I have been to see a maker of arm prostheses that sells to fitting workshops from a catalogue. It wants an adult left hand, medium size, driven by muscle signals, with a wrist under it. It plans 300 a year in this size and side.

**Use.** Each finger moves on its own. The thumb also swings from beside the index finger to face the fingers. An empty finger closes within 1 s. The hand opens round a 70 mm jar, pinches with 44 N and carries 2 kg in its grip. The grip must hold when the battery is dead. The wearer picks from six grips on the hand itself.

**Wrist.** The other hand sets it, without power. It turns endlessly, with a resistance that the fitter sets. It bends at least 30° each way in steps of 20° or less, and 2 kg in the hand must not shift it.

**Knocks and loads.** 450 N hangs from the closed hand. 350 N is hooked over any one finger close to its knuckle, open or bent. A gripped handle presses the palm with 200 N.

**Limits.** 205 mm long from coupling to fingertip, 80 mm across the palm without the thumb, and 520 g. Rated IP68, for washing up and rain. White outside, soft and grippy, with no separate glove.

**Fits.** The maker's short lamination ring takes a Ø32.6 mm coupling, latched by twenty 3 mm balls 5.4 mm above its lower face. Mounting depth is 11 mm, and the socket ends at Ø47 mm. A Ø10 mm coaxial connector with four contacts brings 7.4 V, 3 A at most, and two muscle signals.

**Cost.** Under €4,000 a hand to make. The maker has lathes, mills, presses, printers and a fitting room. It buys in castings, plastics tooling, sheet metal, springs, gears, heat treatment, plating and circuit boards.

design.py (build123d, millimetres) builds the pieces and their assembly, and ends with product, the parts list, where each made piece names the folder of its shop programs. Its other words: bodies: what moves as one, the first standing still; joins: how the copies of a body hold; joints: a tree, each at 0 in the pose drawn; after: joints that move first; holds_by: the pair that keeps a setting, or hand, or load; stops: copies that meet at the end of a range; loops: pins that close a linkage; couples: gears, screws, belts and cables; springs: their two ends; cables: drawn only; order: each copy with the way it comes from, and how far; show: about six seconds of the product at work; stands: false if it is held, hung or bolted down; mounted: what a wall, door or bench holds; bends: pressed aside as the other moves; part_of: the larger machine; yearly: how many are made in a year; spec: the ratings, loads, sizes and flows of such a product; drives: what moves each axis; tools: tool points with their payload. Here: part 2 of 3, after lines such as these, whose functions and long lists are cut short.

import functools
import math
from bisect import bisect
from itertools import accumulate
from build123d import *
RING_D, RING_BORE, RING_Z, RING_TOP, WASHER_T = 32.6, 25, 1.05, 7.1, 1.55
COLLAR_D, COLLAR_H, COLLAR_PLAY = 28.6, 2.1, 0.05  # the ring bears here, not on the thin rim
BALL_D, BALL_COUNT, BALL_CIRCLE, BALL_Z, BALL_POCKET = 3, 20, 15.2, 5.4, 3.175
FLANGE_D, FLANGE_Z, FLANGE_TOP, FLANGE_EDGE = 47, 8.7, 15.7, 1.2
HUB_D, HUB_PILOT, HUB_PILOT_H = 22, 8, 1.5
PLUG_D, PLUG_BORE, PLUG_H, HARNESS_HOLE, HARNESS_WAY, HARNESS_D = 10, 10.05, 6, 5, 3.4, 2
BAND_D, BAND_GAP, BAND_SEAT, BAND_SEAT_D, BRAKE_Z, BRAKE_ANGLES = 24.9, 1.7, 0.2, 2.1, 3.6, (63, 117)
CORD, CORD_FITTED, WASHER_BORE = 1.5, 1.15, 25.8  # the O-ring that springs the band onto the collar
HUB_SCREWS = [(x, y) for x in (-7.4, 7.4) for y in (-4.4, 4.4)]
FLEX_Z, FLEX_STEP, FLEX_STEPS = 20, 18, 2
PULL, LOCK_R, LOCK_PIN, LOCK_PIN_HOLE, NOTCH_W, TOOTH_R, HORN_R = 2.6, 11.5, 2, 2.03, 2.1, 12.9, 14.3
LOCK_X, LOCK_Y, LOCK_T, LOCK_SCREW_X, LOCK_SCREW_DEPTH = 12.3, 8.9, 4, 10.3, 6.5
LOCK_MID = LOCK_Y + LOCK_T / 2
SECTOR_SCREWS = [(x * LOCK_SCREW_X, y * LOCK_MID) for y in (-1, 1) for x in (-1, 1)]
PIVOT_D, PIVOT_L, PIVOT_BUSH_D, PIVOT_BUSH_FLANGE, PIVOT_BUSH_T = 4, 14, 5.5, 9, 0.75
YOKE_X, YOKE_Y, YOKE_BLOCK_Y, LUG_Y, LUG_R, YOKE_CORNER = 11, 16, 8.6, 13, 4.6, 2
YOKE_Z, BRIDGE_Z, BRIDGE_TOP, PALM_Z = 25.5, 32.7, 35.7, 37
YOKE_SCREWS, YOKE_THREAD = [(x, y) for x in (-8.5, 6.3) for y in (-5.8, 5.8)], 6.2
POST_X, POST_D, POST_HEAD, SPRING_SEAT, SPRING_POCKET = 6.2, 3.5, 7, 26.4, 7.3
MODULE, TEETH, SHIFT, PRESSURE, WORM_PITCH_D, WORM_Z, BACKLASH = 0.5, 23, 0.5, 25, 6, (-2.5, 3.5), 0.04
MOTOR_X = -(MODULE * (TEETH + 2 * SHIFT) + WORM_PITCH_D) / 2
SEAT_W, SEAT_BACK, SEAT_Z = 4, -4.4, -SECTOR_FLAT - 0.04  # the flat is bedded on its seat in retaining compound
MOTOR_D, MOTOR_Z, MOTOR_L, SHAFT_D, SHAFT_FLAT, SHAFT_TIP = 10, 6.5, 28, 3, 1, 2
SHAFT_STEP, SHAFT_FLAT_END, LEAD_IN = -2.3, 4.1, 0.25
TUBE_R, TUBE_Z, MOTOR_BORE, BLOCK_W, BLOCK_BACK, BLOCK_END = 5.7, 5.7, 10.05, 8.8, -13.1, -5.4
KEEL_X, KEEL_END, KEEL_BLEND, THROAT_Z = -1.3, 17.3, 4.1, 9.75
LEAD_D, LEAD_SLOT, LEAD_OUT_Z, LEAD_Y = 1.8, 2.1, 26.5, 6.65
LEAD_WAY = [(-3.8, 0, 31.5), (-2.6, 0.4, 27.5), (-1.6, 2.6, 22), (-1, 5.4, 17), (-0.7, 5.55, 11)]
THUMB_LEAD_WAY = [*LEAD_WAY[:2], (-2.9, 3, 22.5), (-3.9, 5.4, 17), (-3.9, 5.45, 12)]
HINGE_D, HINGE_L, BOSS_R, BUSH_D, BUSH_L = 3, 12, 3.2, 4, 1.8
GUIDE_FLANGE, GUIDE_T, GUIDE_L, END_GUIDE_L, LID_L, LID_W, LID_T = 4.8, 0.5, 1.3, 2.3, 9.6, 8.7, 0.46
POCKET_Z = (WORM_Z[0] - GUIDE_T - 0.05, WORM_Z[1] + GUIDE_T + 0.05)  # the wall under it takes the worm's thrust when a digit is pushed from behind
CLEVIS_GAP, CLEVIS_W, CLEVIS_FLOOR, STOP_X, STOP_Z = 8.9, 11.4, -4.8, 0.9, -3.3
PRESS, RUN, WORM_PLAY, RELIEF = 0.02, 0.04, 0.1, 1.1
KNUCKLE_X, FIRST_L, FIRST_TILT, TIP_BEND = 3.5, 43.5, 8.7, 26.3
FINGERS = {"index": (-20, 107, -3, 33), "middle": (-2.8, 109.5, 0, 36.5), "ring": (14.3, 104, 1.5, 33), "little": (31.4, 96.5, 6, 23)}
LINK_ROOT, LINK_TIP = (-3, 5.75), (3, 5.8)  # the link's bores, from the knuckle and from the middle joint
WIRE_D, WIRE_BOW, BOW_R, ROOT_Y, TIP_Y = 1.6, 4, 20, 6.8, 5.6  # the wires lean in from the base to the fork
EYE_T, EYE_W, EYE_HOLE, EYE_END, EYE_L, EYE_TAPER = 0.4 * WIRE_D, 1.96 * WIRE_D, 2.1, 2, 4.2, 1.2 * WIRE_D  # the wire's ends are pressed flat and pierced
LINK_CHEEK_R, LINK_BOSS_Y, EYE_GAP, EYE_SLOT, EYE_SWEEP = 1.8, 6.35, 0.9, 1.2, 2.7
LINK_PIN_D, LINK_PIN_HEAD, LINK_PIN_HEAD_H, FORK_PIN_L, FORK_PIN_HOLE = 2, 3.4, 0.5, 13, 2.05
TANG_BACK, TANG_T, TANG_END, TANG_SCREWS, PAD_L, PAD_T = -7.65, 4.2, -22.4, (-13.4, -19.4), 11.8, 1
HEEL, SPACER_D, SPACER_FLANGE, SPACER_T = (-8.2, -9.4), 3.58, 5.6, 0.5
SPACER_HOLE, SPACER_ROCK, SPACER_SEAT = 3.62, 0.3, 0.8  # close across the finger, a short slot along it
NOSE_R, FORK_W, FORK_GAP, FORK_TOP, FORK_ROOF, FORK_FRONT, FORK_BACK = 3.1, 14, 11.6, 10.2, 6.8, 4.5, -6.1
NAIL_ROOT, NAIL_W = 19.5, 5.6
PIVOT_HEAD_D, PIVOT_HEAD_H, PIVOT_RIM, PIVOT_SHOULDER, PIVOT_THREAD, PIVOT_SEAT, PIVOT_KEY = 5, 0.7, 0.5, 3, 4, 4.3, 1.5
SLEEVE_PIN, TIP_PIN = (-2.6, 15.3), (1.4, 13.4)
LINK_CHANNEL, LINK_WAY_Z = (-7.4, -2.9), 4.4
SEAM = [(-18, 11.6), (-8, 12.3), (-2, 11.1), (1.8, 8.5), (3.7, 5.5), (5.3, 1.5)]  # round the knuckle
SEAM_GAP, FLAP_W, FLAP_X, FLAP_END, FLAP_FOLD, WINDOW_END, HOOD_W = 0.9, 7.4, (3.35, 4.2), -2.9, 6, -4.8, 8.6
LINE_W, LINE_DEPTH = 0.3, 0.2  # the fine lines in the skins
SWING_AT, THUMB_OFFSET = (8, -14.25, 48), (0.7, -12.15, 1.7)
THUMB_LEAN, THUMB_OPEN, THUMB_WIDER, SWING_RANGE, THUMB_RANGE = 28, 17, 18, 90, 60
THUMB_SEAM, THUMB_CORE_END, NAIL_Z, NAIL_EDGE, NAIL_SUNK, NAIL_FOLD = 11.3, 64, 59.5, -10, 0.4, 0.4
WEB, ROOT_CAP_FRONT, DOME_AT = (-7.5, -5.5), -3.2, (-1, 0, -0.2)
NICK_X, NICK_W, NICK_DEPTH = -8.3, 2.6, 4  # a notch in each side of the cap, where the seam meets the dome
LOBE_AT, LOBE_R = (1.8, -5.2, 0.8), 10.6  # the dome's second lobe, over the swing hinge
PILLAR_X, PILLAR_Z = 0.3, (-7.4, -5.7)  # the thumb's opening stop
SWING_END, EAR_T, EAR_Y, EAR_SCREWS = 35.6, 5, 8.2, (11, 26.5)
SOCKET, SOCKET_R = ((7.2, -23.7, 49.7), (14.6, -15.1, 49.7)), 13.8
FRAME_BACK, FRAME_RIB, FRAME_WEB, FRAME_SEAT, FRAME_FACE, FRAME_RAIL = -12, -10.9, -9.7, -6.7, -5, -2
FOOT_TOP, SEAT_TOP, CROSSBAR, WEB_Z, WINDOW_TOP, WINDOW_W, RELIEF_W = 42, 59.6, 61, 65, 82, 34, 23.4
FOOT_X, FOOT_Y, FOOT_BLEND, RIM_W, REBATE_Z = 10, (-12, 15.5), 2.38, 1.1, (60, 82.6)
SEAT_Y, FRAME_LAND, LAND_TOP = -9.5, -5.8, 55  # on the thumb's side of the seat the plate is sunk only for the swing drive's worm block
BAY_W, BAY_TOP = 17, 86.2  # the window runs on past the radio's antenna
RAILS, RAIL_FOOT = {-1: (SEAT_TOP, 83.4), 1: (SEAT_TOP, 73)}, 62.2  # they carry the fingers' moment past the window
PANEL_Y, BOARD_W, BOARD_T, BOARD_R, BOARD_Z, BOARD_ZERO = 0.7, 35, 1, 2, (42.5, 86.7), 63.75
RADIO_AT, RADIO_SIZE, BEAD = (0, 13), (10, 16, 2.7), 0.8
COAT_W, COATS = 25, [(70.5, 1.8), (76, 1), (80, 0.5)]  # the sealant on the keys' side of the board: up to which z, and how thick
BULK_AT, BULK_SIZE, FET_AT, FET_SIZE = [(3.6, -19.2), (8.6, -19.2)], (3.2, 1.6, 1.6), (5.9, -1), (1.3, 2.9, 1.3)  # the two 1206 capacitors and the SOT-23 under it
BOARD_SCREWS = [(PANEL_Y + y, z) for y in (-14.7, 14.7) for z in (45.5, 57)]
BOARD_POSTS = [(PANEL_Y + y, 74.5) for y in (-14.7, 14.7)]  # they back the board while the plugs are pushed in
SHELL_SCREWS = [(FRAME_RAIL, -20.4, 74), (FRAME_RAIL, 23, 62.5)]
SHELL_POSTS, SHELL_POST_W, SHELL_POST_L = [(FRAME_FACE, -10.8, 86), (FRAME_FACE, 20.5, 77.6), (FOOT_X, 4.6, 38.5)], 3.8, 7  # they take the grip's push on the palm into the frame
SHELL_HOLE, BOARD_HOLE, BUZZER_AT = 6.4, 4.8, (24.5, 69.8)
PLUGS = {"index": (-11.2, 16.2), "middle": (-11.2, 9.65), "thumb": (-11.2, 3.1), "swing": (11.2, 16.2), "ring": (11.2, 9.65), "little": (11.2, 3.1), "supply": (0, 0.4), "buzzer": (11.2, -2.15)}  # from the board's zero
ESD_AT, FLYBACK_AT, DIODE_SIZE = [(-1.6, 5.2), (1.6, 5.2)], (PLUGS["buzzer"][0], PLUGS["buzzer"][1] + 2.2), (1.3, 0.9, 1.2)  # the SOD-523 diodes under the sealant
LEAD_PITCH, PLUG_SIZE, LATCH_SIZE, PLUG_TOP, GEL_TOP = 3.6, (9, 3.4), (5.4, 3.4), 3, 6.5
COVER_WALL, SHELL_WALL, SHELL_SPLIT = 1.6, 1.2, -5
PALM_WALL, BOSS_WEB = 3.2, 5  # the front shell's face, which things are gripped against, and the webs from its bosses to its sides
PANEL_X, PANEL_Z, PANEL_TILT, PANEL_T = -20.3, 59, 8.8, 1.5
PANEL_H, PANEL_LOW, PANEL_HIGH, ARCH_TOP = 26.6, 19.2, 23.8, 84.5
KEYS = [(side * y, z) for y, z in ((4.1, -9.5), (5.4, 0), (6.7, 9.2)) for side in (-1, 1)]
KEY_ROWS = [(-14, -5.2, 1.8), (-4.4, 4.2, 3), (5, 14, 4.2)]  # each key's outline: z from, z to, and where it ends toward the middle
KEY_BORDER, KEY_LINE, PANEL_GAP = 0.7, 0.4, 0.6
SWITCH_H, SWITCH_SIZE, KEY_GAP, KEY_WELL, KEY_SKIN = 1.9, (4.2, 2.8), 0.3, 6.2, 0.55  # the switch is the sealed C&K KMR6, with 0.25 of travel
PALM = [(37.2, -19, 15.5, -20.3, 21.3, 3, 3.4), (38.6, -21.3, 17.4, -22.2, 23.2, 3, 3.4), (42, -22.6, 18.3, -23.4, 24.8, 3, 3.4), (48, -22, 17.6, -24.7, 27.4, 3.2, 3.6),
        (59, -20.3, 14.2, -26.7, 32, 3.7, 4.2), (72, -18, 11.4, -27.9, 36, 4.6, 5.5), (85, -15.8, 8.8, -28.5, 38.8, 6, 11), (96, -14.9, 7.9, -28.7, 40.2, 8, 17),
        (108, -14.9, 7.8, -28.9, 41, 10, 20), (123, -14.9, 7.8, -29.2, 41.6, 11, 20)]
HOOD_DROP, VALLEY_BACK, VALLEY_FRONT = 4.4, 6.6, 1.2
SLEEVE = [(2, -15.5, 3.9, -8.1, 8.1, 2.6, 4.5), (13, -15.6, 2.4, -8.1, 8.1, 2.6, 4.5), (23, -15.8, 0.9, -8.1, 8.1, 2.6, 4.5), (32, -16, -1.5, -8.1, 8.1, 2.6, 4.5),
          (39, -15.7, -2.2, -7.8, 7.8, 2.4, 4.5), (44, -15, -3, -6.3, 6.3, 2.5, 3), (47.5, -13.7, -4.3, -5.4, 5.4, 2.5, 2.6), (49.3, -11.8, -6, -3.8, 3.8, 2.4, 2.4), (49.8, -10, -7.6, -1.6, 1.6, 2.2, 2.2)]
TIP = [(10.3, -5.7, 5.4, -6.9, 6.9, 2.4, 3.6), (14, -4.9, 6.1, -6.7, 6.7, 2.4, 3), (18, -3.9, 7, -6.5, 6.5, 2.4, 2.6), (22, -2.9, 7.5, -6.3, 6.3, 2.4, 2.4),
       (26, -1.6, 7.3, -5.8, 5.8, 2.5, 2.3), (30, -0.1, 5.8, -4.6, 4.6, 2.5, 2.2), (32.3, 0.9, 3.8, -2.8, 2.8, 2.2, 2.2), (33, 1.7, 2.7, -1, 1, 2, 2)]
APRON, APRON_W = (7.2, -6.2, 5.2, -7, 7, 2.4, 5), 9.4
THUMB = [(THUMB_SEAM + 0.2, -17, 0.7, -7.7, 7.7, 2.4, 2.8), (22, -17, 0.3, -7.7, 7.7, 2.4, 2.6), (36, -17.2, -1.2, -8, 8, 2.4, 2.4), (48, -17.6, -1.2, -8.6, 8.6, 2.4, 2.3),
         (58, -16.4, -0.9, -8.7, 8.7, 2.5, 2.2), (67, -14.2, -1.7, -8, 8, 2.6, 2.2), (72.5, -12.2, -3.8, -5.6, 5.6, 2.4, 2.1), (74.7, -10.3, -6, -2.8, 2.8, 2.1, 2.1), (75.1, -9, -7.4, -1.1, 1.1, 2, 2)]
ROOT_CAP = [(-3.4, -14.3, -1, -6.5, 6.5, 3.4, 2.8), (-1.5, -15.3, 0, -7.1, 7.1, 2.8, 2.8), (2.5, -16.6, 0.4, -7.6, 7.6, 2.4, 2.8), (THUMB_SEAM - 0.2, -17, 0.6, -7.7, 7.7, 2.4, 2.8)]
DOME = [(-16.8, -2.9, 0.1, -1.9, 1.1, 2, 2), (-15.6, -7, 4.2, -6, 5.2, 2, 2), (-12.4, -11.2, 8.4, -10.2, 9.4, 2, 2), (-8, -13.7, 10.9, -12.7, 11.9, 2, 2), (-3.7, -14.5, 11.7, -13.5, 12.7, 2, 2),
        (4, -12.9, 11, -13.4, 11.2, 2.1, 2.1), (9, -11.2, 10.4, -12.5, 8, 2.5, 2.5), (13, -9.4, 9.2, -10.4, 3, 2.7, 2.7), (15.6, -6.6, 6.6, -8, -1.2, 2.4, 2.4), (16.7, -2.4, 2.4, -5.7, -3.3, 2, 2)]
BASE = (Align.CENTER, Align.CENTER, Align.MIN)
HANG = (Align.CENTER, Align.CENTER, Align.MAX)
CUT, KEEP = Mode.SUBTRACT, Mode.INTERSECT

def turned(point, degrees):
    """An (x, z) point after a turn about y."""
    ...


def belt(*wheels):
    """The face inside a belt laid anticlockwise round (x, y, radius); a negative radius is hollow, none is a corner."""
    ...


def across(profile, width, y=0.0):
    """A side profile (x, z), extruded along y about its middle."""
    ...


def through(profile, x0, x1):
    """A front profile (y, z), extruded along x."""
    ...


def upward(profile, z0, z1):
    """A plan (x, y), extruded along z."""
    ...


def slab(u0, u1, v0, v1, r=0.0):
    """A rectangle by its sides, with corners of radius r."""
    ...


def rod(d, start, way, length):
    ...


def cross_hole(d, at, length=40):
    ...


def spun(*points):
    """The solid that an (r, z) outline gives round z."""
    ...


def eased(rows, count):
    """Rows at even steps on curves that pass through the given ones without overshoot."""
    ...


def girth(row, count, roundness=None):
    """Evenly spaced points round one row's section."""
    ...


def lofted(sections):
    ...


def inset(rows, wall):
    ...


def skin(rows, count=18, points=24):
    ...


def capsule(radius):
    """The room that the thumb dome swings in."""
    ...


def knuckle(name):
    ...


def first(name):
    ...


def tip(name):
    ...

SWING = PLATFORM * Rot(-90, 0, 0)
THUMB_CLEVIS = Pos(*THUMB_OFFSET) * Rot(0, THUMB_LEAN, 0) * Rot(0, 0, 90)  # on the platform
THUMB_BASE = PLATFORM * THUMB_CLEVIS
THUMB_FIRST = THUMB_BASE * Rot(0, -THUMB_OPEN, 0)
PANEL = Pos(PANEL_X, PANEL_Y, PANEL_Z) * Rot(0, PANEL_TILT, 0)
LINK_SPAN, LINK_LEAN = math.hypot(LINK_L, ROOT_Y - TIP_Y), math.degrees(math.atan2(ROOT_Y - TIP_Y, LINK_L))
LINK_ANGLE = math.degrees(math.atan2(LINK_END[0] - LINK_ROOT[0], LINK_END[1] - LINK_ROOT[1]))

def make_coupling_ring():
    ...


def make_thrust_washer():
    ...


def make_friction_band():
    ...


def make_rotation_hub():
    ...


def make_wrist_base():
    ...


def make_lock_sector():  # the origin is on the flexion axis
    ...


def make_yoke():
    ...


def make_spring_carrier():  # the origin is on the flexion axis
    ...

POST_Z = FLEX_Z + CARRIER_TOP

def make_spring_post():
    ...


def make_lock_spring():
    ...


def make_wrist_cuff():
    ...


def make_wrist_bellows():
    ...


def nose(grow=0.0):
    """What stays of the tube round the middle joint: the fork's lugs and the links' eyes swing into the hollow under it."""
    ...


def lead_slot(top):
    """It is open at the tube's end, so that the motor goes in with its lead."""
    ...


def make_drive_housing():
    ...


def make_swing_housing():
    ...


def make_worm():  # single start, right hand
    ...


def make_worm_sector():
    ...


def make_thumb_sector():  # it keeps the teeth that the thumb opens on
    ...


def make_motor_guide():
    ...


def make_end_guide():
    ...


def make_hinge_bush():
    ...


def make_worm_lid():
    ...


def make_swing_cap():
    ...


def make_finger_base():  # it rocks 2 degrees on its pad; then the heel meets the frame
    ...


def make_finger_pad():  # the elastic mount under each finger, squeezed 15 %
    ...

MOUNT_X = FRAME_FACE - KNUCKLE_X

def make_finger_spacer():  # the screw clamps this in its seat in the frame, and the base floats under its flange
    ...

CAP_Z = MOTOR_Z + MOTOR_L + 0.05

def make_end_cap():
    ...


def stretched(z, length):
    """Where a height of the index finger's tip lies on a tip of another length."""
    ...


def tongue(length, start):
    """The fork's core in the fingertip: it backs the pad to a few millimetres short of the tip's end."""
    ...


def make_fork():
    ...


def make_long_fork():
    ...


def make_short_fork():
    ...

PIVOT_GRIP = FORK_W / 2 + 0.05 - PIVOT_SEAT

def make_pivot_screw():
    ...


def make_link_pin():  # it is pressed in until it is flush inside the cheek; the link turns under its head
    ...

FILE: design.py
def link_leg():
    """The straight length from the spring link's end to its bow."""
    half = math.radians(WIRE_BOW / 2)
    return (LINK_SPAN / 2 - BOW_R * math.sin(half)) / math.cos(half) + EYE_END


def make_spring_link():  # both eyes are closed, and lie on the line of pull
    with BuildPart() as link:
        leg = Rot(0, -WIRE_BOW / 2, 0) * Pos(0, 0, -EYE_END)
        flat, wire = slab(-EYE_W / 2, EYE_W / 2, -EYE_T / 2, EYE_T / 2), Wire.make_circle(WIRE_D / 2)
        add(leg * upward(flat, 0, EYE_L))
        add(leg * Solid.make_loft([Pos(0, 0, EYE_L) * flat.outer_wire(), Pos(0, 0, EYE_L + EYE_TAPER) * Rot(0, 0, -45) * wire], ruled=True))
        add(leg * rod(WIRE_D, (0, 0, EYE_L + EYE_TAPER), (0, 0, 1), link_leg() - EYE_L - EYE_TAPER))
        add(leg * Solid.revolve(Pos(0, 0, link_leg()) * Face(wire), WIRE_BOW / 2, Axis((BOW_R, 0, link_leg()), (0, 1, 0))))
        add(cross_hole(EYE_HOLE, (0, 0)), mode=CUT)
        mirror(about=Plane.XY.offset(LINK_SPAN / 2))
    return link.part


def seam(lift, above):
    """The side of the knuckle seam that lies above or below it."""
    line = [Vector(x, z) + Vector(x + 6, z).normalized() * lift for x, z in SEAM]
    far = 40 if above else -40
    corners = [line[-1], Vector(20, line[-1].Y), Vector(20, far), Vector(-25, far), Vector(-25, line[0].Y), line[0]]
    return Face(Wire([Edge.make_spline(line), *(Edge.make_line(a, b) for a, b in zip(corners, corners[1:]))]))


def keel_room():
    """Room inside a sleeve for the keel."""
    return across(belt((MOTOR_X, 0), (3.2, 0), (2.9, 4), (0.3, 7.4), (KEEL_X + 0.1, 10), (KEEL_X + 0.1, KEEL_END + 0.2), (MOTOR_X, KEEL_END + 0.2)), BLOCK_W + 0.2)


def lead_room(way):
    """The channel in a sleeve for the motor's lead."""
    points = [(*way[-1][:2], 0), *way[::-1], (*way[0][:2], way[0][2] + 1.5)]
    return Solid.make_loft([Pos(0, 0, z) * belt((MOTOR_X, 0, LEAD_D / 2 + 0.3), (x, y, LEAD_D / 2 + 0.3)).outer_wire() for x, y, z in points], ruled=True)


@functools.cache
def sleeve_outer():
    with BuildPart() as body:
        add(skin(SLEEVE, 20, 28))
        add(Rot(0, -FIRST_TILT, 0) * across(seam(SEAM_GAP, False), 30), mode=CUT)
        add(across(belt((5, 31), (5, 55), (MOTOR_X + 1, 55), (MOTOR_X + 1, FIRST_L - 4.2), (-2.6, 32.2)), 30), mode=CUT)
        cheek = belt((MOTOR_X, FIRST_L, NOSE_R + 0.4), (-1, FIRST_L - 8), (-1, 55), (MOTOR_X - 2.4, 55))
        for side in (-1, 1):
            add(across(cheek, 6, side * (HOOD_W / 2 + 3)), mode=CUT)
        add(Rot(0, -FIRST_TILT, 0) * through(slab(-FLAP_W / 2, FLAP_W / 2, FLAP_END, FLAP_FOLD + 3, 1.2), *FLAP_X))  # the flap that closes the palm's window
        add(Rot(0, -FIRST_TILT, 0) * through(slab(-10, 10, FLAP_FOLD, FLAP_FOLD + LINE_W), FLAP_X[1] - LINE_DEPTH, 6), mode=CUT)
    return body.part


@functools.cache
def sleeve_room():
    with BuildPart() as room:
        add(rod(2 * TUBE_R + 0.1, (MOTOR_X, 0, 0), (0, 0, 1), 60))
        add(across(nose(0.1), 20) + upward(slab(-20, 5, -10, 10), 0, FIRST_L - 2.6), mode=KEEP)
        add(keel_room())
        add(lead_room(LEAD_WAY))
        reach = WIRE_D / 2 + 0.15
        add(through(belt((ROOT_Y + reach, 0), (ROOT_Y + reach, 4), (TIP_Y + reach, 47), (-TIP_Y - reach, 47), (-ROOT_Y - reach, 4), (-ROOT_Y - reach, 0)), *LINK_CHANNEL))  # for the spring links
    return room.part


def make_finger_sleeve():
    with BuildPart() as sleeve:
        add(sleeve_outer())
        add(sleeve_room(), mode=CUT)
        add(cross_hole(1, SLEEVE_PIN), mode=CUT)
    return sleeve.part


@functools.cache
def tip_outer(length):
    with BuildPart() as body:
        add(skin([APRON, *((stretched(z, length), *rest) for z, *rest in TIP)], 18))
        with BuildPart(mode=CUT):  # the pad runs on as an apron over the fork, between the spring links
            add(upward(slab(-10, 10, -10, 10), 0, TIP[0][0]))
            add(upward(slab(FORK_FRONT + 0.1, 10, -APRON_W / 2, APRON_W / 2), 0, TIP[0][0]), mode=CUT)
        add(through(slab(-NAIL_W / 2, NAIL_W / 2, length - 6, length + 0.2, 2), -1, 1.9))  # the nail's free edge
        add(across(belt((-8, stretched(NAIL_ROOT, length)), (-2.3, stretched(NAIL_ROOT + 1.8, length)), (1.2, length + 1), (-8, length + 1)), 20), mode=CUT)  # the nail
    return body.part


def tip_room(length):
    return tongue(length, FORK_TOP - 1)


def fingertip(length):
    with BuildPart() as fingertip:
        add(tip_outer(length))
        add(tip_room(length), mode=CUT)
        add(cross_hole(1, TIP_PIN), mode=CUT)
    return fingertip.part


def make_fingertip():
    return fingertip(FINGERS["index"][3])


def make_long_fingertip():
    return fingertip(FINGERS["middle"][3])


def make_short_fingertip():
    return fingertip(FINGERS["little"][3])


# ---- Thumb
def platform_web(grow=0.0):
    """The plate between the platform's two clevises."""
    corner = lambda w, u: [a + b for a, b in zip(THUMB_OFFSET[::2], turned((w, u), THUMB_LEAN))]
    half, pillar = CLEVIS_W / 2, BLOCK_W / 2
    corners = (corner(pillar, PILLAR_Z[0]), (BOSS_R, -half), corner(half, -BOSS_R), corner(half, BOSS_R), (BOSS_R, half), corner(-half, BOSS_R), corner(-half, -BOSS_R), corner(-pillar, PILLAR_Z[0]), (-BOSS_R, -half))
    return belt(*[(*p, grow) for p in corners])


def clevis(floor):
    """Two cheeks and a seat for a sector, standing on z = floor, with the hinge along y."""
    with BuildPart() as cheeks:
        add(across(slab(-BOSS_R, BOSS_R, floor, BOSS_R), CLEVIS_W))
        add(across(slab(-6, 6, floor - 1, 6), CLEVIS_GAP), mode=CUT)
        add(across(slab(-BOSS_R, BOSS_R, floor, SEAT_Z), SEAT_W))
        add(cross_hole(HINGE_D - PRESS, (0, 0)), mode=CUT)
    return cheeks.part


def make_thumb_platform():
    with BuildPart() as platform:
        add(across(platform_web(), WEB[1] - WEB[0], sum(WEB) / 2))
        add(Rot(-90, 0, 0) * clevis(WEB[1]))
        add(THUMB_CLEVIS * Rot(0, -90, 0) * clevis(THUMB_OFFSET[1] - WEB[0]))  # the thumb's closing stop is the web
        add(THUMB_CLEVIS * across(slab(PILLAR_X, WEB[0] - THUMB_OFFSET[1], *PILLAR_Z), BLOCK_W))
    return platform.part


THUMB_CORE = [(0, CAP_Z), (MOTOR_D / 2 - 0.3, CAP_Z), (MOTOR_D / 2, CAP_Z + 0.3), (MOTOR_D / 2, FIRST_L + 5), (3, THUMB_CORE_END - 1), (2, THUMB_CORE_END), (0, THUMB_CORE_END)]


def make_thumb_core():
    with BuildPart() as core:
        add(spun(*THUMB_CORE))
        add(cross_hole(HINGE_D - PRESS, (0, FIRST_L)), mode=CUT)
    return core.part


@functools.cache
def thumb_outer():
    with BuildPart() as body:
        add(skin(THUMB, 20))
        nail = lambda shrink: through(belt((-4, NAIL_Z + 2, 2 - shrink), (4, NAIL_Z + 2, 2 - shrink), (0, 68.5, 7.3 - shrink)), -20, NAIL_EDGE)
        with BuildPart(mode=CUT):  # the nail
            add(nail(0))
            add(Pos(NAIL_SUNK, 0, 0) * skin(THUMB[2:], 15), mode=CUT)
        with BuildPart(mode=CUT):  # the fold round it
            add(nail(0))
            add(nail(NAIL_FOLD), mode=CUT)
            add(Pos(NAIL_SUNK + NAIL_FOLD, 0, 0) * skin(THUMB[2:], 15), mode=CUT)
    return body.part


@functools.cache
def thumb_room():
    with BuildPart() as room:
        add(Pos(MOTOR_X, 0, 0) * spun((0, 0), (TUBE_R + 0.05, 0), (TUBE_R + 0.05, FIRST_L + NOSE_R + 0.2), *THUMB_CORE[3:]))
        add(lead_room(THUMB_LEAD_WAY))
        add(upward(slab(MOTOR_X, KEEL_X + 0.1, -BLOCK_W / 2 - 0.1, BLOCK_W / 2 + 0.1), 0, KEEL_END + 0.2))
    return room.part


def make_thumb_sleeve():
    with BuildPart() as sleeve:
        add(thumb_outer())
        add(thumb_room(), mode=CUT)
        add(cross_hole(1, SLEEVE_PIN), mode=CUT)
    return sleeve.part


def root_cap_room():
    with BuildPart() as room:
        half = CLEVIS_W / 2 + 0.05
        add(upward(slab(BLOCK_BACK - LID_T, 0, -BLOCK_W / 2, BLOCK_W / 2), -8, TUBE_Z))
        add(upward(belt((MOTOR_X, 0, half), (8, -half), (8, half)), TUBE_Z, 14))
        add(upward(slab(-5, 8, -half, half), -8, TUBE_Z))  # the platform's cheeks
        add(upward(slab(-5.2, 8, 0, half + 0.9, 1), 4, 14))  # the lead
    return room.part


def root_cap_outer():
    with BuildPart() as body:
        add(skin(ROOT_CAP, 10))
        add(across(slab(ROOT_CAP_FRONT, 10, -20, 20), 20), mode=CUT)
        add(across(belt((NICK_X - NICK_W, THUMB_SEAM), (NICK_X, THUMB_SEAM - NICK_DEPTH), (NICK_X + NICK_W / 2, THUMB_SEAM)), 20), mode=CUT)
    return body.part


def make_thumb_root_cap():
    with BuildPart() as cap:
        add(root_cap_outer())
        add(root_cap_room(), mode=CUT)
    return cap.part


@functools.cache
def dome_outer():
    with BuildPart() as body:
        add(Plane(origin=DOME_AT, x_dir=(0, -1, 0), z_dir=(-1, 0, 0)) * skin(DOME, 18))
        with Locations(THUMB_CLEVIS.inverse() * Pos(*LOBE_AT) * Rot(90, 0, 0) * Rot(0, 0, 180)):
            Sphere(LOBE_R)
    return body.part


@functools.cache
def dome_rooms():
    """What the thumb takes out of the dome, and what the swing drive does."""
    shut, wide = THUMB_RANGE - THUMB_OPEN, -THUMB_OPEN - THUMB_WIDER
    cap = inset([*ROOT_CAP, (20, *ROOT_CAP[-1][1:])], -0.3)
    with BuildPart() as thumb:
        add(Rot(0, -THUMB_OPEN, 0) * skin(cap, 12))
        add(Rot(0, wide, 0) * skin([(cap[0][0] - 0.3, *cap[0][1:]), *cap[1:]], 12))
        add(across(belt((4.7, -3.3), (4.7, 3.3), turned((1.5, THUMB_SEAM), shut), turned((1.5, 24), shut), (-8, 24), (-8, -3.3)), 16.2))
        add(across(belt((4.7, PILLAR_Z[0] - 0.1), (4.7, 4), (-8, 20), (-13.8, 3), (-11, -7.6, 1.6), (-8.1, -10.6, 1.1)), BLOCK_W + 0.4))  # the worm block
    with BuildPart() as swing:
        half = CLEVIS_W / 2
        add(upward(belt((-20, -6.1), (2.6, -6.1), (5.4, -3.6), (6.5, -0.3), (25, -0.3), (25, 15), (-20, 15)), -half - 0.3, half + 0.3))
        add(across(platform_web(0.05), 15 - WEB[0] + 0.3, (15 + WEB[0] - 0.3) / 2))
        add(upward(belt((-8.6, -11), (-4, -11), (4, -3), (4, 15), (-8.6, 15)), 1, half + 3.3))  # the thumb's lead
        add(upward(slab(5, 25, -3.4, 15, 2), -15, 0))  # the frame's foot
    return thumb.part, THUMB_CLEVIS.inverse() * swing.part


def make_thumb_dome():
    with BuildPart() as dome:
        add(dome_outer())
        for room in dome_rooms():
            add(room, mode=CUT)
    return dome.part


# ---- Palm
def on_knuckle(name, y, z):
    """A point of a finger's base in the frame's front view."""
    point = (knuckle(name) * Pos(0, y, z)).position
    return round(point.Y, 3), round(point.Z, 3)


TANG_HOLES = [on_knuckle(name, 0, z) for name in FINGERS for z in TANG_SCREWS]
EAR_HOLES = [(SWING_AT[1] + z, SWING_AT[2] + EAR_Y) for z in EAR_SCREWS]


def frame_outline(grow=0.0):
    top = {name: round(z - 8.4, 1) for name, (_, z, _, _) in FINGERS.items()}
    corners = [(-15, PALM_Z + 2, 2), (16.4, PALM_Z + 2, 2), (31.5, 76, 2), (34, top["little"] - 2.6, 2), (23.5, top["little"] + 2.6, -2.1), (18.6, top["ring"] - 2.2, 2), (7, top["ring"] + 2.3, -2.1),
               (2, top["middle"] - 2, 2), (-8, top["middle"] - 2, 2), (-23, top["index"] - 2.3, 2), (-22.6, 70, 2), (-19.6, 56, 2)]
    return belt(*[(y, z, r + grow) for y, z, r in corners])


def foot_outline(grow=0.0):
    near, far = FOOT_Y
    return belt((FRAME_BACK + 1, near, grow), (-2, near + 2, 2 + grow), (FOOT_X - 3, 3 - YOKE_BLOCK_Y, 3 + grow), (FOOT_X - 3, YOKE_BLOCK_Y - 3, 3 + grow), (-2, far - 2, 2 + grow), (FRAME_BACK + 1, far, grow))


def window():
    """It leaves the plugs free, and its bay the radio's antenna."""
    w, b, r = WINDOW_W / 2, BAY_W / 2, 2.1
    side = [(w - r, CROSSBAR + r, r), (w - r, WINDOW_TOP - r, r), (b + 2, WINDOW_TOP + 2, -2), (b - r, BAY_TOP - r, r)]
    return Pos(PANEL_Y, 0) * belt(*side, *[(-y, z, r) for y, z, r in side[::-1]])


def board_outline(grow=0.0):
    return slab(PANEL_Y - BOARD_W / 2 - grow, PANEL_Y + BOARD_W / 2 + grow, BOARD_Z[0] - grow, BOARD_Z[1] + grow, BOARD_R + grow)


def well():
    """What the gel fills: the frame is its wall all round, and the board its floor."""
    with BuildPart() as room:
        add(through(window(), FRAME_BACK, 0))
        add(through(slab(PANEL_Y - RELIEF_W / 2, PANEL_Y + RELIEF_W / 2, FOOT_TOP + 1, 70, 2.1), FRAME_BACK, FRAME_RIB))  # room for the board's low parts
        add(through(slab(PANEL_Y - WINDOW_W / 2, PANEL_Y + WINDOW_W / 2, *REBATE_Z, 2.1), FRAME_BACK, FRAME_WEB))
    return room.part


def make_palm_frame():
    with BuildPart() as frame:
        add(through(frame_outline(), FRAME_BACK, FRAME_RAIL))
        with BuildPart(mode=CUT):  # the face that the fingers lie on
            add(through(slab(-40, 40, 30, 120), FRAME_FACE, 0))
            for side, (z0, z1) in RAILS.items():
                add(through(slab(*sorted((PANEL_Y + side * WINDOW_W / 2, side * 40)), z0, z1), FRAME_FACE, 0), mode=CUT)
        add(across(slab(FRAME_FACE, 5, 30, RAIL_FOOT, FOOT_BLEND), 40, PANEL_Y - WINDOW_W / 2 - 20), mode=CUT)  # the near rail runs out in a blend, under the thumb's socket
        add(across(slab(FRAME_LAND, 5, FOOT_TOP, LAND_TOP, FOOT_BLEND), 80), mode=CUT)
        add(through(slab(SEAT_Y, 40, 30, SEAT_TOP, 2.1), FRAME_SEAT, 0), mode=CUT)  # the swing drive's seat
        rim = BOARD_W / 2 + RIM_W
        with BuildPart(mode=CUT):  # the back of the hand slopes in here; a closed rim stays under the board's edge
            add(through(slab(-40, 40, WEB_Z, 120), -15, FRAME_WEB))
            add(through(board_outline(RIM_W), -15, FRAME_WEB), mode=CUT)
            add(through(belt((PANEL_Y - rim - 4, WEB_Z), (PANEL_Y, WEB_Z - 1), (PANEL_Y + rim + 4, WEB_Z), (PANEL_Y + rim + 2.1, WEB_Z + 2.1, -2.1), (PANEL_Y + rim, WINDOW_TOP),
                             (PANEL_Y - rim, WINDOW_TOP), (PANEL_Y - rim - 2.1, WEB_Z + 2.1, -2.1)), -15, FRAME_WEB), mode=CUT)
        add(upward(foot_outline(), PALM_Z, FOOT_TOP))
        for floor, y0, y1 in ((FRAME_LAND, FOOT_Y[0], SEAT_Y), (FRAME_SEAT, SEAT_Y, FOOT_Y[1])):
            blend = (floor + FOOT_BLEND, FOOT_TOP + FOOT_BLEND, -FOOT_BLEND)
            add(across(belt((floor, FOOT_TOP), (floor + FOOT_BLEND + 0.01, FOOT_TOP), blend, (floor, FOOT_TOP + FOOT_BLEND + 0.01)), y1 - y0, (y0 + y1) / 2))
        with Locations((FRAME_SEAT + FOOT_BLEND, SEAT_Y, FOOT_TOP + FOOT_BLEND)):  # the seat's blend ends round
            Sphere(FOOT_BLEND - 0.01, mode=CUT)
        add(upward(belt((0, 0, 2.6), (12, -2.6), (12, 2.6)), PALM_Z, FOOT_TOP), mode=CUT)  # the harness
        add(well(), mode=CUT)
        with Locations(*[(x, y, PALM_Z) for x, y in YOKE_SCREWS]):  # M2.5
            Cylinder(1.25, YOKE_THREAD, align=BASE, mode=CUT)
        for y, z in TANG_HOLES + EAR_HOLES:  # M2.5
            add(rod(2.5, (-15, y, z), (1, 0, 0), 15), mode=CUT)
        for y, z in BOARD_SCREWS:  # M2; blind on the thumb's side, so that the stretched face stays whole
            add(rod(2, (FRAME_BACK, y, z), (1, 0, 0), BOARD_HOLE if y < SEAT_Y else 15), mode=CUT)
        for place in SHELL_SCREWS:  # M2
            add(rod(2, place, (-1, 0, 0), SHELL_HOLE), mode=CUT)
        for y, z in TANG_HOLES:  # the spacers' seats locate the fingers
            add(rod(SPACER_HOLE, (FRAME_FACE - SPACER_SEAT, y, z), (1, 0, 0), 2), mode=CUT)
    return frame.part


def knuckled(point, middle):
    """Shapes the palm's skin into four hoods, with valleys between them."""
    places = [(y + math.tan(math.radians(fan)) * (point.Z - z), z) for y, z, fan, _ in FINGERS.values()]
    weights = [math.exp(-((point.Y - y) / 7) ** 2) for y, _ in places]
    above = min(point.Z - sum(w * z for w, (_, z) in zip(weights, places)) / sum(weights), 13.5)
    valley = sum(math.exp(-((point.Y - (a + b) / 2) / 2.9) ** 2) for (a, _), (b, _) in zip(places, places[1:]))
    ramp = lambda start, end: (t := min(max((above - start) / (end - start), 0), 1)) ** 2 * (3 - 2 * t)
    if point.X < middle:
        drop = math.hypot(HOOD_DROP * (max(above + 1, 0) / 13) ** 2, VALLEY_BACK * valley * ramp(-7, 9))
    else:
        drop = VALLEY_FRONT * valley * ramp(-6, 6)
    return Vector(middle + (point.X - middle) * (1 - drop / 11.4), point.Y, point.Z)


@functools.cache
def palm_body(wall=0.0, top=None):
    """The palm's skin, or the plain room at so much inside it up to top."""
    if not wall:
        rows = eased(PALM, 36)
        return lofted([[knuckled(p, (row[1] + row[2]) / 2) if p.Z > 80 else p for p in girth(row, 84, 2.8)] for row in rows])
    rows = [(PALM_Z - 1.5, *inset(PALM[:1], -0.6)[0][1:]), *PALM[2:-2]]
    return lofted([girth(row, 48, 2.8) for row in eased(inset(rows, wall), 18)]) & upward(slab(-50, 50, -50, 50), 30, top)

def panel_outline(grow=0.0):
    low, high, half = PANEL_LOW / 2 - 0.8, PANEL_HIGH / 2 - 0.8, PANEL_H / 2 - 0.8
    return belt(*[(y, z, 0.8 + grow) for y, z in ((low, -half), (high, 5), (high, half), (-high, half), (-high, 5), (-low, -half))])


def finger_way(name):
    """The way through the cover for one finger and its lead, and the window that its keel swings into."""
    with BuildPart() as way:
        add(Rot(0, FIRST_TILT, 0) * upward(belt((MOTOR_X, 0, TUBE_R + 0.15), (-2, -TUBE_R - 0.15), (-2, TUBE_R + 0.15)), -11.5, 25))
        half, pins, lead = CLEVIS_W / 2 + 0.1, LINK_BOSS_Y + EYE_GAP + LINK_PIN_HEAD_H + 0.1, LEAD_Y + LEAD_D / 2 + 0.1
        for front, z0, z1 in ((BOSS_R + 0.1, 0, 2.2), (2.5, 2.2, 25)):  # the base's cheeks fall back above the hinge
            side = [(front, half), (0.6, pins), (-7.4, pins), (-9.6, half)]
            add(upward(belt(*side, *[(x, -y) for x, y in side[::-1]]), z0, z1))
        levels = ((-16, -0.4, -1.4, half + 0.1), (-12, 0.6, -0.8, lead - 0.9), (-7.4, 1.4, 0.3, lead - 0.1), (WINDOW_END, BOSS_R + 0.1, 0.6, lead), (0, BOSS_R + 0.1, 0.6, lead))  # z, the base's front, and the lead's corner
        add(Solid.make_loft([Pos(0, 0, z) * belt((front, -half), (front, half), (x, y), (-2.6, y), (-9.6, half), (-9.6, -half), (-2, -half - 0.6), (x, -half - 0.6)).outer_wire() for z, front, x, y in levels], ruled=True))
        add(upward(slab(0, 12, -half if name == "index" else -pins, pins), LINK_WAY_Z, 25))  # the spring links in a fist; beside the index the cover's lip stays, and gives way
        add(across(belt((-9, -6), (-9, 8), (-12.7, 8), (-14.35, 1.5), (-14.35, -6)), BLOCK_W + 0.3))
        add(upward(belt((1, -2), (1, 2), (-2, half), (-9.6, half), (-9.6, -half), (-2, -half)), TANG_END - 1, 0))
        add(upward(slab(0, 12, -FLAP_W / 2 - 0.9, lead), WINDOW_END, 25))
    return knuckle(name) * way.part


@functools.cache
def cover_outer():
    with BuildPart() as body:
        add(palm_body())
        for name, (y0, y1) in zip(FINGERS, ((-20, 8.7), (-15, 15), (-8.5, 15), (-9.4, 20))):
            add(knuckle(name) * across(seam(0, True), y1 - y0, (y0 + y1) / 2), mode=CUT)
        add(capsule(SOCKET_R), mode=CUT)
        with BuildPart(mode=CUT):  # the arch over the panel
            radius = PANEL_HIGH / 2 + 0.3
            add(rod(2 * radius + 0.5, (-25, PANEL_Y, ARCH_TOP - radius), (1, 0, 0), 13))
            add(rod(2 * radius - 0.5, (-25, PANEL_Y, ARCH_TOP - radius), (1, 0, 0), 13), mode=CUT)
            add(upward(slab(-30, 0, -30, 30), 50, ARCH_TOP - radius + 2), mode=CUT)
            add(palm_body(0.4, ARCH_TOP + 3), mode=CUT)
    return body.part


@functools.cache
def cover_room():
    with BuildPart() as room:
        add(palm_body(COVER_WALL, 88))
        with BuildPart(mode=CUT):  # the wall of the thumb's socket
            add(capsule(SOCKET_R + 1.3))
            add(upward(slab(-20, SWING_AT[0] - 0.7, -22.5, 10), FOOT_TOP - 0.1, 2 * SWING_AT[2] - FOOT_TOP + 0.1), mode=CUT)
            add(upward(slab(-20, SWING_AT[0] - 0.7, -17, 0), FOOT_TOP, SEAT_TOP + 1), mode=CUT)
            add(upward(foot_outline(0.4), 30, FOOT_TOP + 0.2), mode=CUT)
            add(upward(slab(-20, FRAME_FACE + 0.3, -22.5, 10), 30, 70), mode=CUT)
        add(through(frame_outline(0.2), FRAME_WEB - 0.2, 3.5) & upward(slab(-20, 20, -50, 50), 80, 120))
        for name in FINGERS:
            add(finger_way(name))
        add(upward(slab(KNUCKLE_X - 7.6, KNUCKLE_X + 0.8, FINGERS["index"][0], FINGERS["little"][0]), 80, 130))  # one mouth for the four fingers, so that it goes on like a mitten
    return room.part


def panel_window():
    return PANEL * through(panel_outline(PANEL_GAP), -3, 4)


def socket_tongue():
    """Hides the swing drive in the thumb's socket."""
    return through(slab(-5.6, 1, SWING_AT[2] - 5.2, SWING_AT[2] + 5.2, 1), SWING_AT[0] - 0.7, SWING_AT[0] + 0.2)


def make_palm_cover():
    with BuildPart() as cover:
        add(cover_outer())
        add(cover_room(), mode=CUT)
        add(panel_window(), mode=CUT)
        add(socket_tongue())
    return cover.part


BOARD_BACK = FRAME_BACK - BOARD_T


def plunger_end(z):
    """How deep under the panel a key meets its switch."""
    return (BOARD_BACK - SWITCH_H - KEY_GAP - (PANEL * Pos(0, 0, z)).position.X) / math.cos(math.radians(PANEL_TILT))


def inner_shell(x0, x1, top, bosses, way, posts=(), face_wall=SHELL_WALL, ribs=()):
    """One half of the hard shell under the cover, with counterbored bosses and plain posts that stand on the given points."""
    with BuildPart() as shell:
        add(palm_body(COVER_WALL + 0.05, top))
        with BuildPart(mode=CUT):
            add(Pos(way * (SHELL_WALL - face_wall), 0, 0) * palm_body(COVER_WALL + 0.05 + SHELL_WALL, top + 2))
            for d, places in ((6.6, bosses), (4, posts)):
                for place in places:
                    add(rod(d, place, (way, 0, 0), 30), mode=CUT)
            for rib in ribs:
                add(rib, mode=CUT)
        add(upward(slab(x0, x1, -50, 50), PALM_Z + 1, top + 1), mode=KEEP)
        add(capsule(SOCKET_R + 1.5), mode=CUT)
        for x, y, z in bosses:
            add(rod(2.3, (x - way, y, z), (way, 0, 0), 30), mode=CUT)
            add(rod(4.5, (x + way * 1.6, y, z), (way, 0, 0), 30), mode=CUT)
    return shell.part


def make_back_shell():
    with BuildPart() as shell:
        add(inner_shell(-30, SHELL_SPLIT - 0.1, 77, [(BOARD_BACK, *at) for at in BOARD_SCREWS], -1, [(BOARD_BACK, *at) for at in BOARD_POSTS]))
        add(through(frame_outline(0.25), FRAME_WEB - 0.25, 0), mode=CUT)
        add(through(frame_outline(0.25), FRAME_BACK - 0.25, 0) & upward(slab(-30, 30, -50, 50), PALM_Z, WEB_Z + 0.3), mode=CUT)
        add(PANEL * through(panel_outline(PANEL_GAP - 0.1), PANEL_T, PANEL_T + 1.4))  # the keypad's seat
        add(PANEL * through(panel_outline(PANEL_GAP), -3, PANEL_T), mode=CUT)
        for y, z in KEYS:
            add(PANEL * rod(4, (0, y, z), (1, 0, 0), 8), mode=CUT)
    return shell.part


def make_front_shell():
    webs = [through(slab(*sorted((y, math.copysign(50, y))), z - BOSS_WEB / 2, z + BOSS_WEB / 2), x, 30) for x, y, z in SHELL_SCREWS]
    posts = [through(belt(*[(y, z + end * (SHELL_POST_L - SHELL_POST_W) / 2, SHELL_POST_W / 2) for end in (-1, 1)]), x, 30) for x, y, z in SHELL_POSTS]
    with BuildPart() as shell:
        add(inner_shell(SHELL_SPLIT, 30, 87.8, SHELL_SCREWS, 1, face_wall=PALM_WALL, ribs=webs + posts))
        add(through(belt((22.5, 74.2), (45, 68.5), (45, 95), (22.5, 95)), -10, 3.4), mode=CUT)  # the little finger's base
        add(through(belt((31, 72), (45, 68.5), (45, 95), (35, 95)), -10, 10), mode=CUT)
        add(through(slab(-30, -12, 30, 45), -10, 3), mode=CUT)  # under the thumb
    return shell.part


def make_keypad():
    with BuildPart() as keypad:
        add(through(panel_outline(), 0, PANEL_T))
        for y, z in KEYS:
            add(rod(KEY_WELL, (KEY_SKIN, y, z), (1, 0, 0), 2), mode=CUT)  # leaves the skin that the key flexes on
            add(rod(3.6, (-0.3, y, z), (1, 0, 0), 0.5))
            add(rod(2.2, (-0.4, y, z), (1, 0, 0), 0.4), mode=CUT)
            add(Solid.make_cone(1.5, 1.2, plunger_end(z) + 0.3 - KEY_SKIN, Plane(origin=(KEY_SKIN, y, z), z_dir=(1, 0, 0))))  # the plunger
        add(PANEL.inverse() * through(slab(-20, 20, *BOARD_Z), BOARD_BACK - SWITCH_H - KEY_GAP, 0), mode=CUT)  # the plungers' ends lie square to the switches
        for z0, z1, inner in KEY_ROWS:  # a line round three sides of each key
            with BuildSketch(Plane.YZ):
                add(panel_outline(-KEY_BORDER) & slab(-15, 15, z0 + KEY_LINE / 2, z1 - KEY_LINE / 2))
                add(offset(panel_outline(-KEY_BORDER), -KEY_LINE, mode=Mode.PRIVATE) & slab(-15, 15, z0 + 1.5 * KEY_LINE, z1 - 1.5 * KEY_LINE), mode=CUT)
                add(slab(-inner, inner, -15, 15), mode=CUT)
            extrude(amount=0.3, mode=CUT)
        for side, (_, _, inner) in zip((-1, 1), KEY_ROWS[::2]):  # the middle runs on to the cover
            add(through(slab(-inner, inner, *sorted((side * (PANEL_H / 2 - 1), side * (PANEL_H / 2 + PANEL_GAP - 0.1)))), 0, PANEL_T))
    return keypad.part


BOARD = Plane(origin=(BOARD_BACK, PANEL_Y, BOARD_ZERO), x_dir=(0, 1, 0), z_dir=(1, 0, 0)).location
BOARD_HOLES = [(y - PANEL_Y, z - BOARD_ZERO) for y, z in BOARD_SCREWS]


def make_main_board():
    with BuildPart() as board:
        with BuildSketch():
            add(Pos(-PANEL_Y, -BOARD_ZERO) * board_outline())
            with Locations(*BOARD_HOLES):
                Circle(1.1, mode=CUT)
        extrude(amount=BOARD_T)
    return board.part


# ---- Bought parts
def make_gearmotor():
    with BuildPart() as motor:
        r = MOTOR_D / 2
        add(spun((0, 0), (r - 0.3, 0), (r, 0.3), (r, 11.4), (r - 0.3, 11.7), (r, 12), (r, MOTOR_L - 0.3), (r - 0.3, MOTOR_L), (0, MOTOR_L)))
    return motor.part


def make_gearmotor_shaft():  # its cones find the seal, the guides and the worm
    with BuildPart() as shaft:
        r, tip, end = SHAFT_D / 2, SHAFT_TIP / 2, BLOCK_END + 0.1
        add(spun((0, end), (tip - 0.3, end), (tip, end + 0.3), (tip, SHAFT_STEP), (r, SHAFT_STEP + 0.8), (r, MOTOR_Z), (0, MOTOR_Z)))
        add(across(belt((SHAFT_FLAT, SHAFT_STEP), (r + 1, SHAFT_STEP), (r + 1, SHAFT_FLAT_END + 1.5), (SHAFT_FLAT, SHAFT_FLAT_END)), 6), mode=CUT)
    return shaft.part


def make_motor_potting():  # it fills the lead's slot round the lead, from the bonded cap to the bonded motor
    with BuildPart() as potting:
        add(lead_slot(FIRST_L))
        add(rod(2 * TUBE_R, (MOTOR_X, 0, 0), (0, 0, 1), FIRST_L - 6), mode=KEEP)
        add(across(nose(), 20), mode=KEEP)
        add(rod(MOTOR_D, (MOTOR_X, 0, 0), (0, 0, 1), FIRST_L), mode=CUT)
    return potting.part


def make_board_seal():  # a bead run round the board's edge onto the frame's rim; it closes the well and holds the board's top
    with BuildPart() as bead:
        add(through(board_outline(BEAD), FRAME_BACK - BEAD, FRAME_BACK))
        for top, thick in COATS:  # it runs on over every part, solder joint and test pad of the keys' side; it has hollows only for the larger parts
            add(through(slab(PANEL_Y - COAT_W / 2, PANEL_Y + COAT_W / 2, BOARD_Z[0] - BEAD, top, 1), BOARD_BACK - thick, FRAME_BACK))
        add(through(board_outline(), BOARD_BACK, 0), mode=CUT)
        for y, z in BOARD_SCREWS:  # the back shell's bosses
            add(rod(7, (BOARD_BACK, y, z), (-1, 0, 0), 3), mode=CUT)
        for places, size in ((BULK_AT, BULK_SIZE), ([FET_AT], FET_SIZE), ([*ESD_AT, FLYBACK_AT], DIODE_SIZE)):
            with Locations(BOARD), Locations(*places):
                Box(*size, align=HANG, mode=CUT)
        for y, z in KEYS:  # the switches' sealed buttons stay free
            _, y, z = (PANEL * Pos(plunger_end(z), y, z)).position
            with Locations(BOARD * Pos(y - PANEL_Y, z - BOARD_ZERO)):
                Box(*SWITCH_SIZE, SWITCH_H, align=HANG, mode=CUT)
    return bead.part


def make_plug_gel():  # poured into the well once the plugs are in; it has hollows only for the larger parts and the leads
    with BuildPart() as gel:
        add(well())
        add(through(slab(-40, 40, 30, 120), FRAME_BACK + GEL_TOP, 1), mode=CUT)
        with Locations(BOARD * Pos(*RADIO_AT, BOARD_T)):
            Box(*RADIO_SIZE, align=BASE, mode=CUT)
        for name, (u, v) in PLUGS.items():
            with Locations(BOARD * Pos(u, v, BOARD_T)):
                if name == "buzzer":
                    with GridLocations(LEAD_PITCH, 0, 2, 1):
                        Cylinder(0.5, 10, align=BASE, mode=CUT)
                else:
                    Box(*PLUG_SIZE, PLUG_TOP, align=BASE, mode=CUT)
                    Box(*LATCH_SIZE, PLUG_TOP, align=(Align.CENTER, Align.MIN if name == "supply" else Align.MAX, Align.MIN), mode=CUT)
                    Cylinder(HARNESS_D / 2 + 0.6, 10, align=BASE, mode=CUT)
    return gel.part


def make_coaxial_plug():  # four concentric contacts, as the socket's coupling has them
    with BuildPart() as plug:
        Cylinder(PLUG_D / 2, PLUG_H - 0.3, align=BASE)
        for r in (1.2, 2.3, 3.4):
            add(spun((r, 0), (r + 0.3, 0), (r + 0.3, 0.4), (r, 0.4)), mode=CUT)
    return plug.part


def make_pivot_bush():
    with BuildPart() as bush:
        add(spun((PIVOT_D / 2, PIVOT_BUSH_T - 4), (PIVOT_BUSH_D / 2, PIVOT_BUSH_T - 4), (PIVOT_BUSH_D / 2, 0), (PIVOT_BUSH_FLANGE / 2, 0), (PIVOT_BUSH_FLANGE / 2, PIVOT_BUSH_T), (PIVOT_D / 2, PIVOT_BUSH_T)))
    return bush.part


def disc(d, h):
    with BuildPart() as part:
        Cylinder(d / 2, h, align=BASE)
    return part.part


def tube(d, bore, h):
    with BuildPart() as part:
        Cylinder(d / 2, h, align=BASE)
        Cylinder(bore / 2, 3 * h, mode=CUT)
    return part.part


def ball(d):
    with BuildPart() as part:
        Sphere(d / 2)
    return part.part


def o_ring(bore, cord):
    with BuildPart() as part:
        Torus((bore + cord) / 2, cord / 2)
    return part.part


def dowel(d, length, tapped=0.0):
    with BuildPart() as part:
        r, c = d / 2, d / 10
        add(spun((0, 0), (r - c, 0), (r, c), (r, length - c), (r - c, length), (0, length)))
        if tapped:
            Cylinder(tapped / 2, 1.5 * tapped, align=BASE, mode=CUT)
    return part.part


def screw(d, length, head=0.0, height=0.0, key=0.9, sunk=False):
    """A socket screw; without a head, a set screw."""
    with BuildPart() as part:
        r = d / 2
        top = [(r, -height), (head / 2, 0), (0, 0)] if sunk else [(r, 0), (head / 2, 0), (head / 2, height - 0.2), (head / 2 - 0.2, height), (0, height)] if head else [(r, 0), (0, 0)]
        add(spun((0, -length), (0.76 * r, -length), (r, 0.24 * r - length), *top))
        with BuildSketch(Plane.XY.offset(top[-1][1])):
            RegularPolygon(key / 2, 6, major_radius=False)
        extrude(amount=-0.5 * d, mode=CUT)
    return part.part


def pointing(at, way):
    """Puts a piece's origin at a point, with its z along a direction."""
    return Plane(origin=at, z_dir=way).location


def crosswise(at, length):
    """Puts a pin's middle on an (x, z) point, along y."""
    return pointing((at[0], -length / 2, at[1]), (0, 1, 0))


# The six drives: the housing's place, the sector's place, and the degrees by which the one is turned on the other
DRIVES = {**{name: (first(name), knuckle(name), FIRST_TILT) for name in FINGERS}, "thumb": (THUMB_FIRST, THUMB_BASE, -THUMB_OPEN), "swing": (SWING, SWING, 0)}
HOUSINGS = [housing for housing, _, _ in DRIVES.values()]
MOTORS = [housing * Pos(MOTOR_X, 0, 0) for housing in HOUSINGS]
WORMS = [housing * Pos(MOTOR_X, 0, 0) * Rot(0, 0, TEETH * angle) for housing, _, angle in DRIVES.values()]
SIDES = (-1, 1)


def link_place(name):
    return knuckle(name) * Pos(LINK_ROOT[0], 0, LINK_ROOT[1]) * Rot(0, LINK_ANGLE, 0)


def radial(angle, r, z):
    way = Vector(math.cos(math.radians(angle)), math.sin(math.radians(angle)), 0)
    return pointing(way * r + Vector(0, 0, z), way)


if __name__ == "__main__":
    housing, sector, worm, motor, shaft = make_drive_housing(), make_worm_sector(), make_worm(), make_gearmotor(), make_gearmotor_shaft()
    motor_guide, end_guide, hinge_bush, lid, potting = make_motor_guide(), make_end_guide(), make_hinge_bush(), make_worm_lid(), make_motor_potting()
    base, pad, cap, fork, sleeve, mid_tip = make_finger_base(), make_finger_pad(), make_end_cap(), make_fork(), make_finger_sleeve(), make_fingertip()
    link, link_pin, fork_pin, pivot_screw = make_spring_link(), make_link_pin(), dowel(LINK_PIN_D, FORK_PIN_L), make_pivot_screw()
    lock_sector, post, spring, pivot_bush = make_lock_sector(), make_spring_post(), make_lock_spring(), make_pivot_bush()
    latch_ball, seal, hinge_pin, cover_pin, lock_pin, pivot_pin = ball(BALL_D), o_ring(SHAFT_D, 0.6), dowel(HINGE_D, HINGE_L), dowel(1, 12), dowel(LOCK_PIN, 12), dowel(PIVOT_D, PIVOT_L, 2)
    sunk_screw, long_screw, short_screw, pan_screw = screw(2.5, 8, 5.6, 1.55, 1.5, True), screw(2.5, 16, 4.5, 2.5, 2), screw(2.5, 8, 4.5, 2.5, 2), screw(2, 6, 3.8, 2, 1.5)
    spacer, finger_screw, brake_grub, hub_screw = make_finger_spacer(), screw(2.5, 10, 4.5, 2.5, 2), screw(2, 3), screw(2.5, 12, 5.6, 1.55, 1.5, True)
    assembly = Compound(children=[
        make_coupling_ring(),  # Coupling ring-1
        *[Rot(0, 0, 360 * k / BALL_COUNT) * Pos(BALL_CIRCLE + 0.1, 0, BALL_Z) * latch_ball for k in range(BALL_COUNT)],  # Latch ball
        Pos(0, 0, RING_TOP) * make_thrust_washer(),  # Thrust washer-1
        Pos(0, 0, COLLAR_H) * make_friction_band(),  # Friction band-1
        Pos(0, 0, FLANGE_Z - CORD_FITTED / 2) * o_ring(HUB_D, CORD),  # Friction ring-1
        *[radial(angle, BAND_D / 2 - BAND_SEAT + 2.83, BRAKE_Z) * brake_grub for angle in BRAKE_ANGLES],  # Friction screw
        make_rotation_hub(),  # Rotation hub-1
        Pos(0, 0, 0.3) * make_coaxial_plug(),  # Coaxial plug-1
        make_wrist_base(),  # Wrist base-1
        Pos(0, 0, FLANGE_Z + HUB_PILOT_H) * tube(HUB_PILOT + 0.4, HARNESS_D - 0.2, 2),  # Harness grommet-1
        *[pointing((x, y, 0.05), (0, 0, -1)) * hub_screw for x, y in HUB_SCREWS],  # Hub screw
        *[pointing((x, y, FLANGE_Z + 0.05), (0, 0, -1)) * sunk_screw for x, y in SECTOR_SCREWS],  # Base screw
        *[Pos(0, side * LOCK_MID, FLEX_Z) * lock_sector for side in SIDES],  # Lock sector
        *[pointing((0, side * LOCK_Y, FLEX_Z), (0, -side, 0)) * pivot_bush for side in SIDES],  # Pivot bush
        Pos(0, 0, FLEX_Z) * make_spring_carrier(),  # Spring carrier-1
        *[pointing((0, side * YOKE_Y, FLEX_Z), (0, -side, 0)) * pivot_pin for side in SIDES],  # Pivot pin
        *[Pos(side * POST_X, 0, POST_Z) * post for side in SIDES],  # Spring post
        *[Pos(side * POST_X, 0, SPRING_SEAT) * spring for side in SIDES],  # Lock spring
        make_yoke(),  # Yoke-1
        Pos(0, 0, YOKE_Z) * tube(3.5, 2.5, PALM_Z - YOKE_Z),  # Harness bush-1
        *[pointing((0, side * YOKE_Y, FLEX_Z + LOCK_R), (0, -side, 0)) * lock_pin for side in SIDES],  # Lock pin
        *[pointing((x, y, YOKE_Z), (0, 0, -1)) * long_screw for x, y in YOKE_SCREWS],  # Yoke screw
        make_wrist_bellows(),  # Wrist bellows-1
        make_wrist_cuff(),  # Wrist cuff-1
        make_palm_frame(),  # Palm frame-1
        BOARD * make_main_board(),  # Main board-1
        make_board_seal(),  # Board seal-1
        make_plug_gel(),  # Plug gel-1
        pointing((FRAME_RAIL, *BUZZER_AT), (1, 0, 0)) * disc(8, 3),  # Vibration motor-1
        make_back_shell(),  # Back shell-1
        make_front_shell(),  # Front shell-1
        *[pointing((BOARD_BACK - 1.6, y, z), (-1, 0, 0)) * pan_screw for y, z in BOARD_SCREWS],  # Shell screw
        *[pointing((x + 1.6, y, z), (1, 0, 0)) * pan_screw for x, y, z in SHELL_SCREWS],  # Shell screw
        PANEL * make_keypad(),  # Keypad-1
        make_palm_cover(),  # Palm cover-1
        *[place * housing for place in HOUSINGS[:5]],  # Drive housing
        SWING * make_swing_housing(),  # Swing housing-1
        MOTORS[5] * Pos(0, 0, SWING_END) * make_swing_cap(),  # Swing cap-1
        *[place * Pos(0, 0, MOTOR_Z) * motor for place in MOTORS],  # Gearmotor
        *[place * shaft for place in WORMS],  # Gearmotor shaft
        *[place * worm for place in WORMS],  # Worm
        *[place * Pos(0, 0, POCKET_Z[1]) * Rot(180, 0, 0) * motor_guide for place in MOTORS],  # Motor guide
        *[place * Pos(0, 0, POCKET_Z[0]) * end_guide for place in MOTORS],  # End guide
        *[place * Pos(0, 0, MOTOR_Z - 0.55) * seal for place in MOTORS],  # Shaft seal
        *[place * Pos(BLOCK_BACK, 0, 0.5) * Rot(0, -90, 0) * lid for place in HOUSINGS],  # Worm lid
        *[place * potting for place in HOUSINGS],  # Motor potting
        *[place * pointing((0, side * BLOCK_W / 2, 0), (0, -side, 0)) * hinge_bush for place in HOUSINGS for side in SIDES],  # Hinge bush
        *[DRIVES[name][1] * Rot(-90, 0, 0) * sector for name in (*FINGERS, "swing")],  # Worm sector
        THUMB_BASE * Rot(-90, 0, 0) * make_thumb_sector(),  # Thumb sector-1
        *[place * Pos(0, (CLEVIS_W - HINGE_L) / 2, 0) * crosswise((0, 0), HINGE_L) * hinge_pin for _, place, _ in DRIVES.values()],  # Hinge pin
        *[knuckle(name) * base for name in FINGERS],  # Finger base
        *[knuckle(name) * Pos(MOUNT_X, 0, sum(TANG_SCREWS) / 2) * Rot(0, 90, 0) * pad for name in FINGERS],  # Finger pad
        *[knuckle(name) * pointing((MOUNT_X - SPACER_SEAT, 0, z), (1, 0, 0)) * spacer for name in FINGERS for z in TANG_SCREWS],  # Finger spacer
        *[knuckle(name) * pointing((TANG_BACK + TANG_T + SPACER_T, 0, z), (1, 0, 0)) * finger_screw for name in FINGERS for z in TANG_SCREWS],  # Finger screw
        *[pointing((FRAME_SEAT + EAR_T, y, z), (1, 0, 0)) * short_screw for y, z in EAR_HOLES],  # Frame screw
        *[first(name) * cap for name in FINGERS],  # End cap
        *[first(name) * sleeve for name in FINGERS],  # Finger sleeve
        *[tip(name) * fork for name in ("index", "ring")],  # Finger fork
        tip("middle") * make_long_fork(),  # Long finger fork-1
        tip("little") * make_short_fork(),  # Short finger fork-1
        *[tip(name) * pointing((0, side * (PIVOT_SEAT + PIVOT_GRIP), 0), (0, side, 0)) * pivot_screw for name in FINGERS for side in SIDES],  # Pivot screw
        *[link_place(name) * Pos(0, side * ROOT_Y, 0) * Rot(side * LINK_LEAN, 0, 0) * link for name in FINGERS for side in SIDES],  # Spring link
        *[link_place(name) * pointing((0, side * (LINK_BOSS_Y + EYE_GAP), 0), (0, side, 0)) * link_pin for name in FINGERS for side in SIDES],  # Link pin
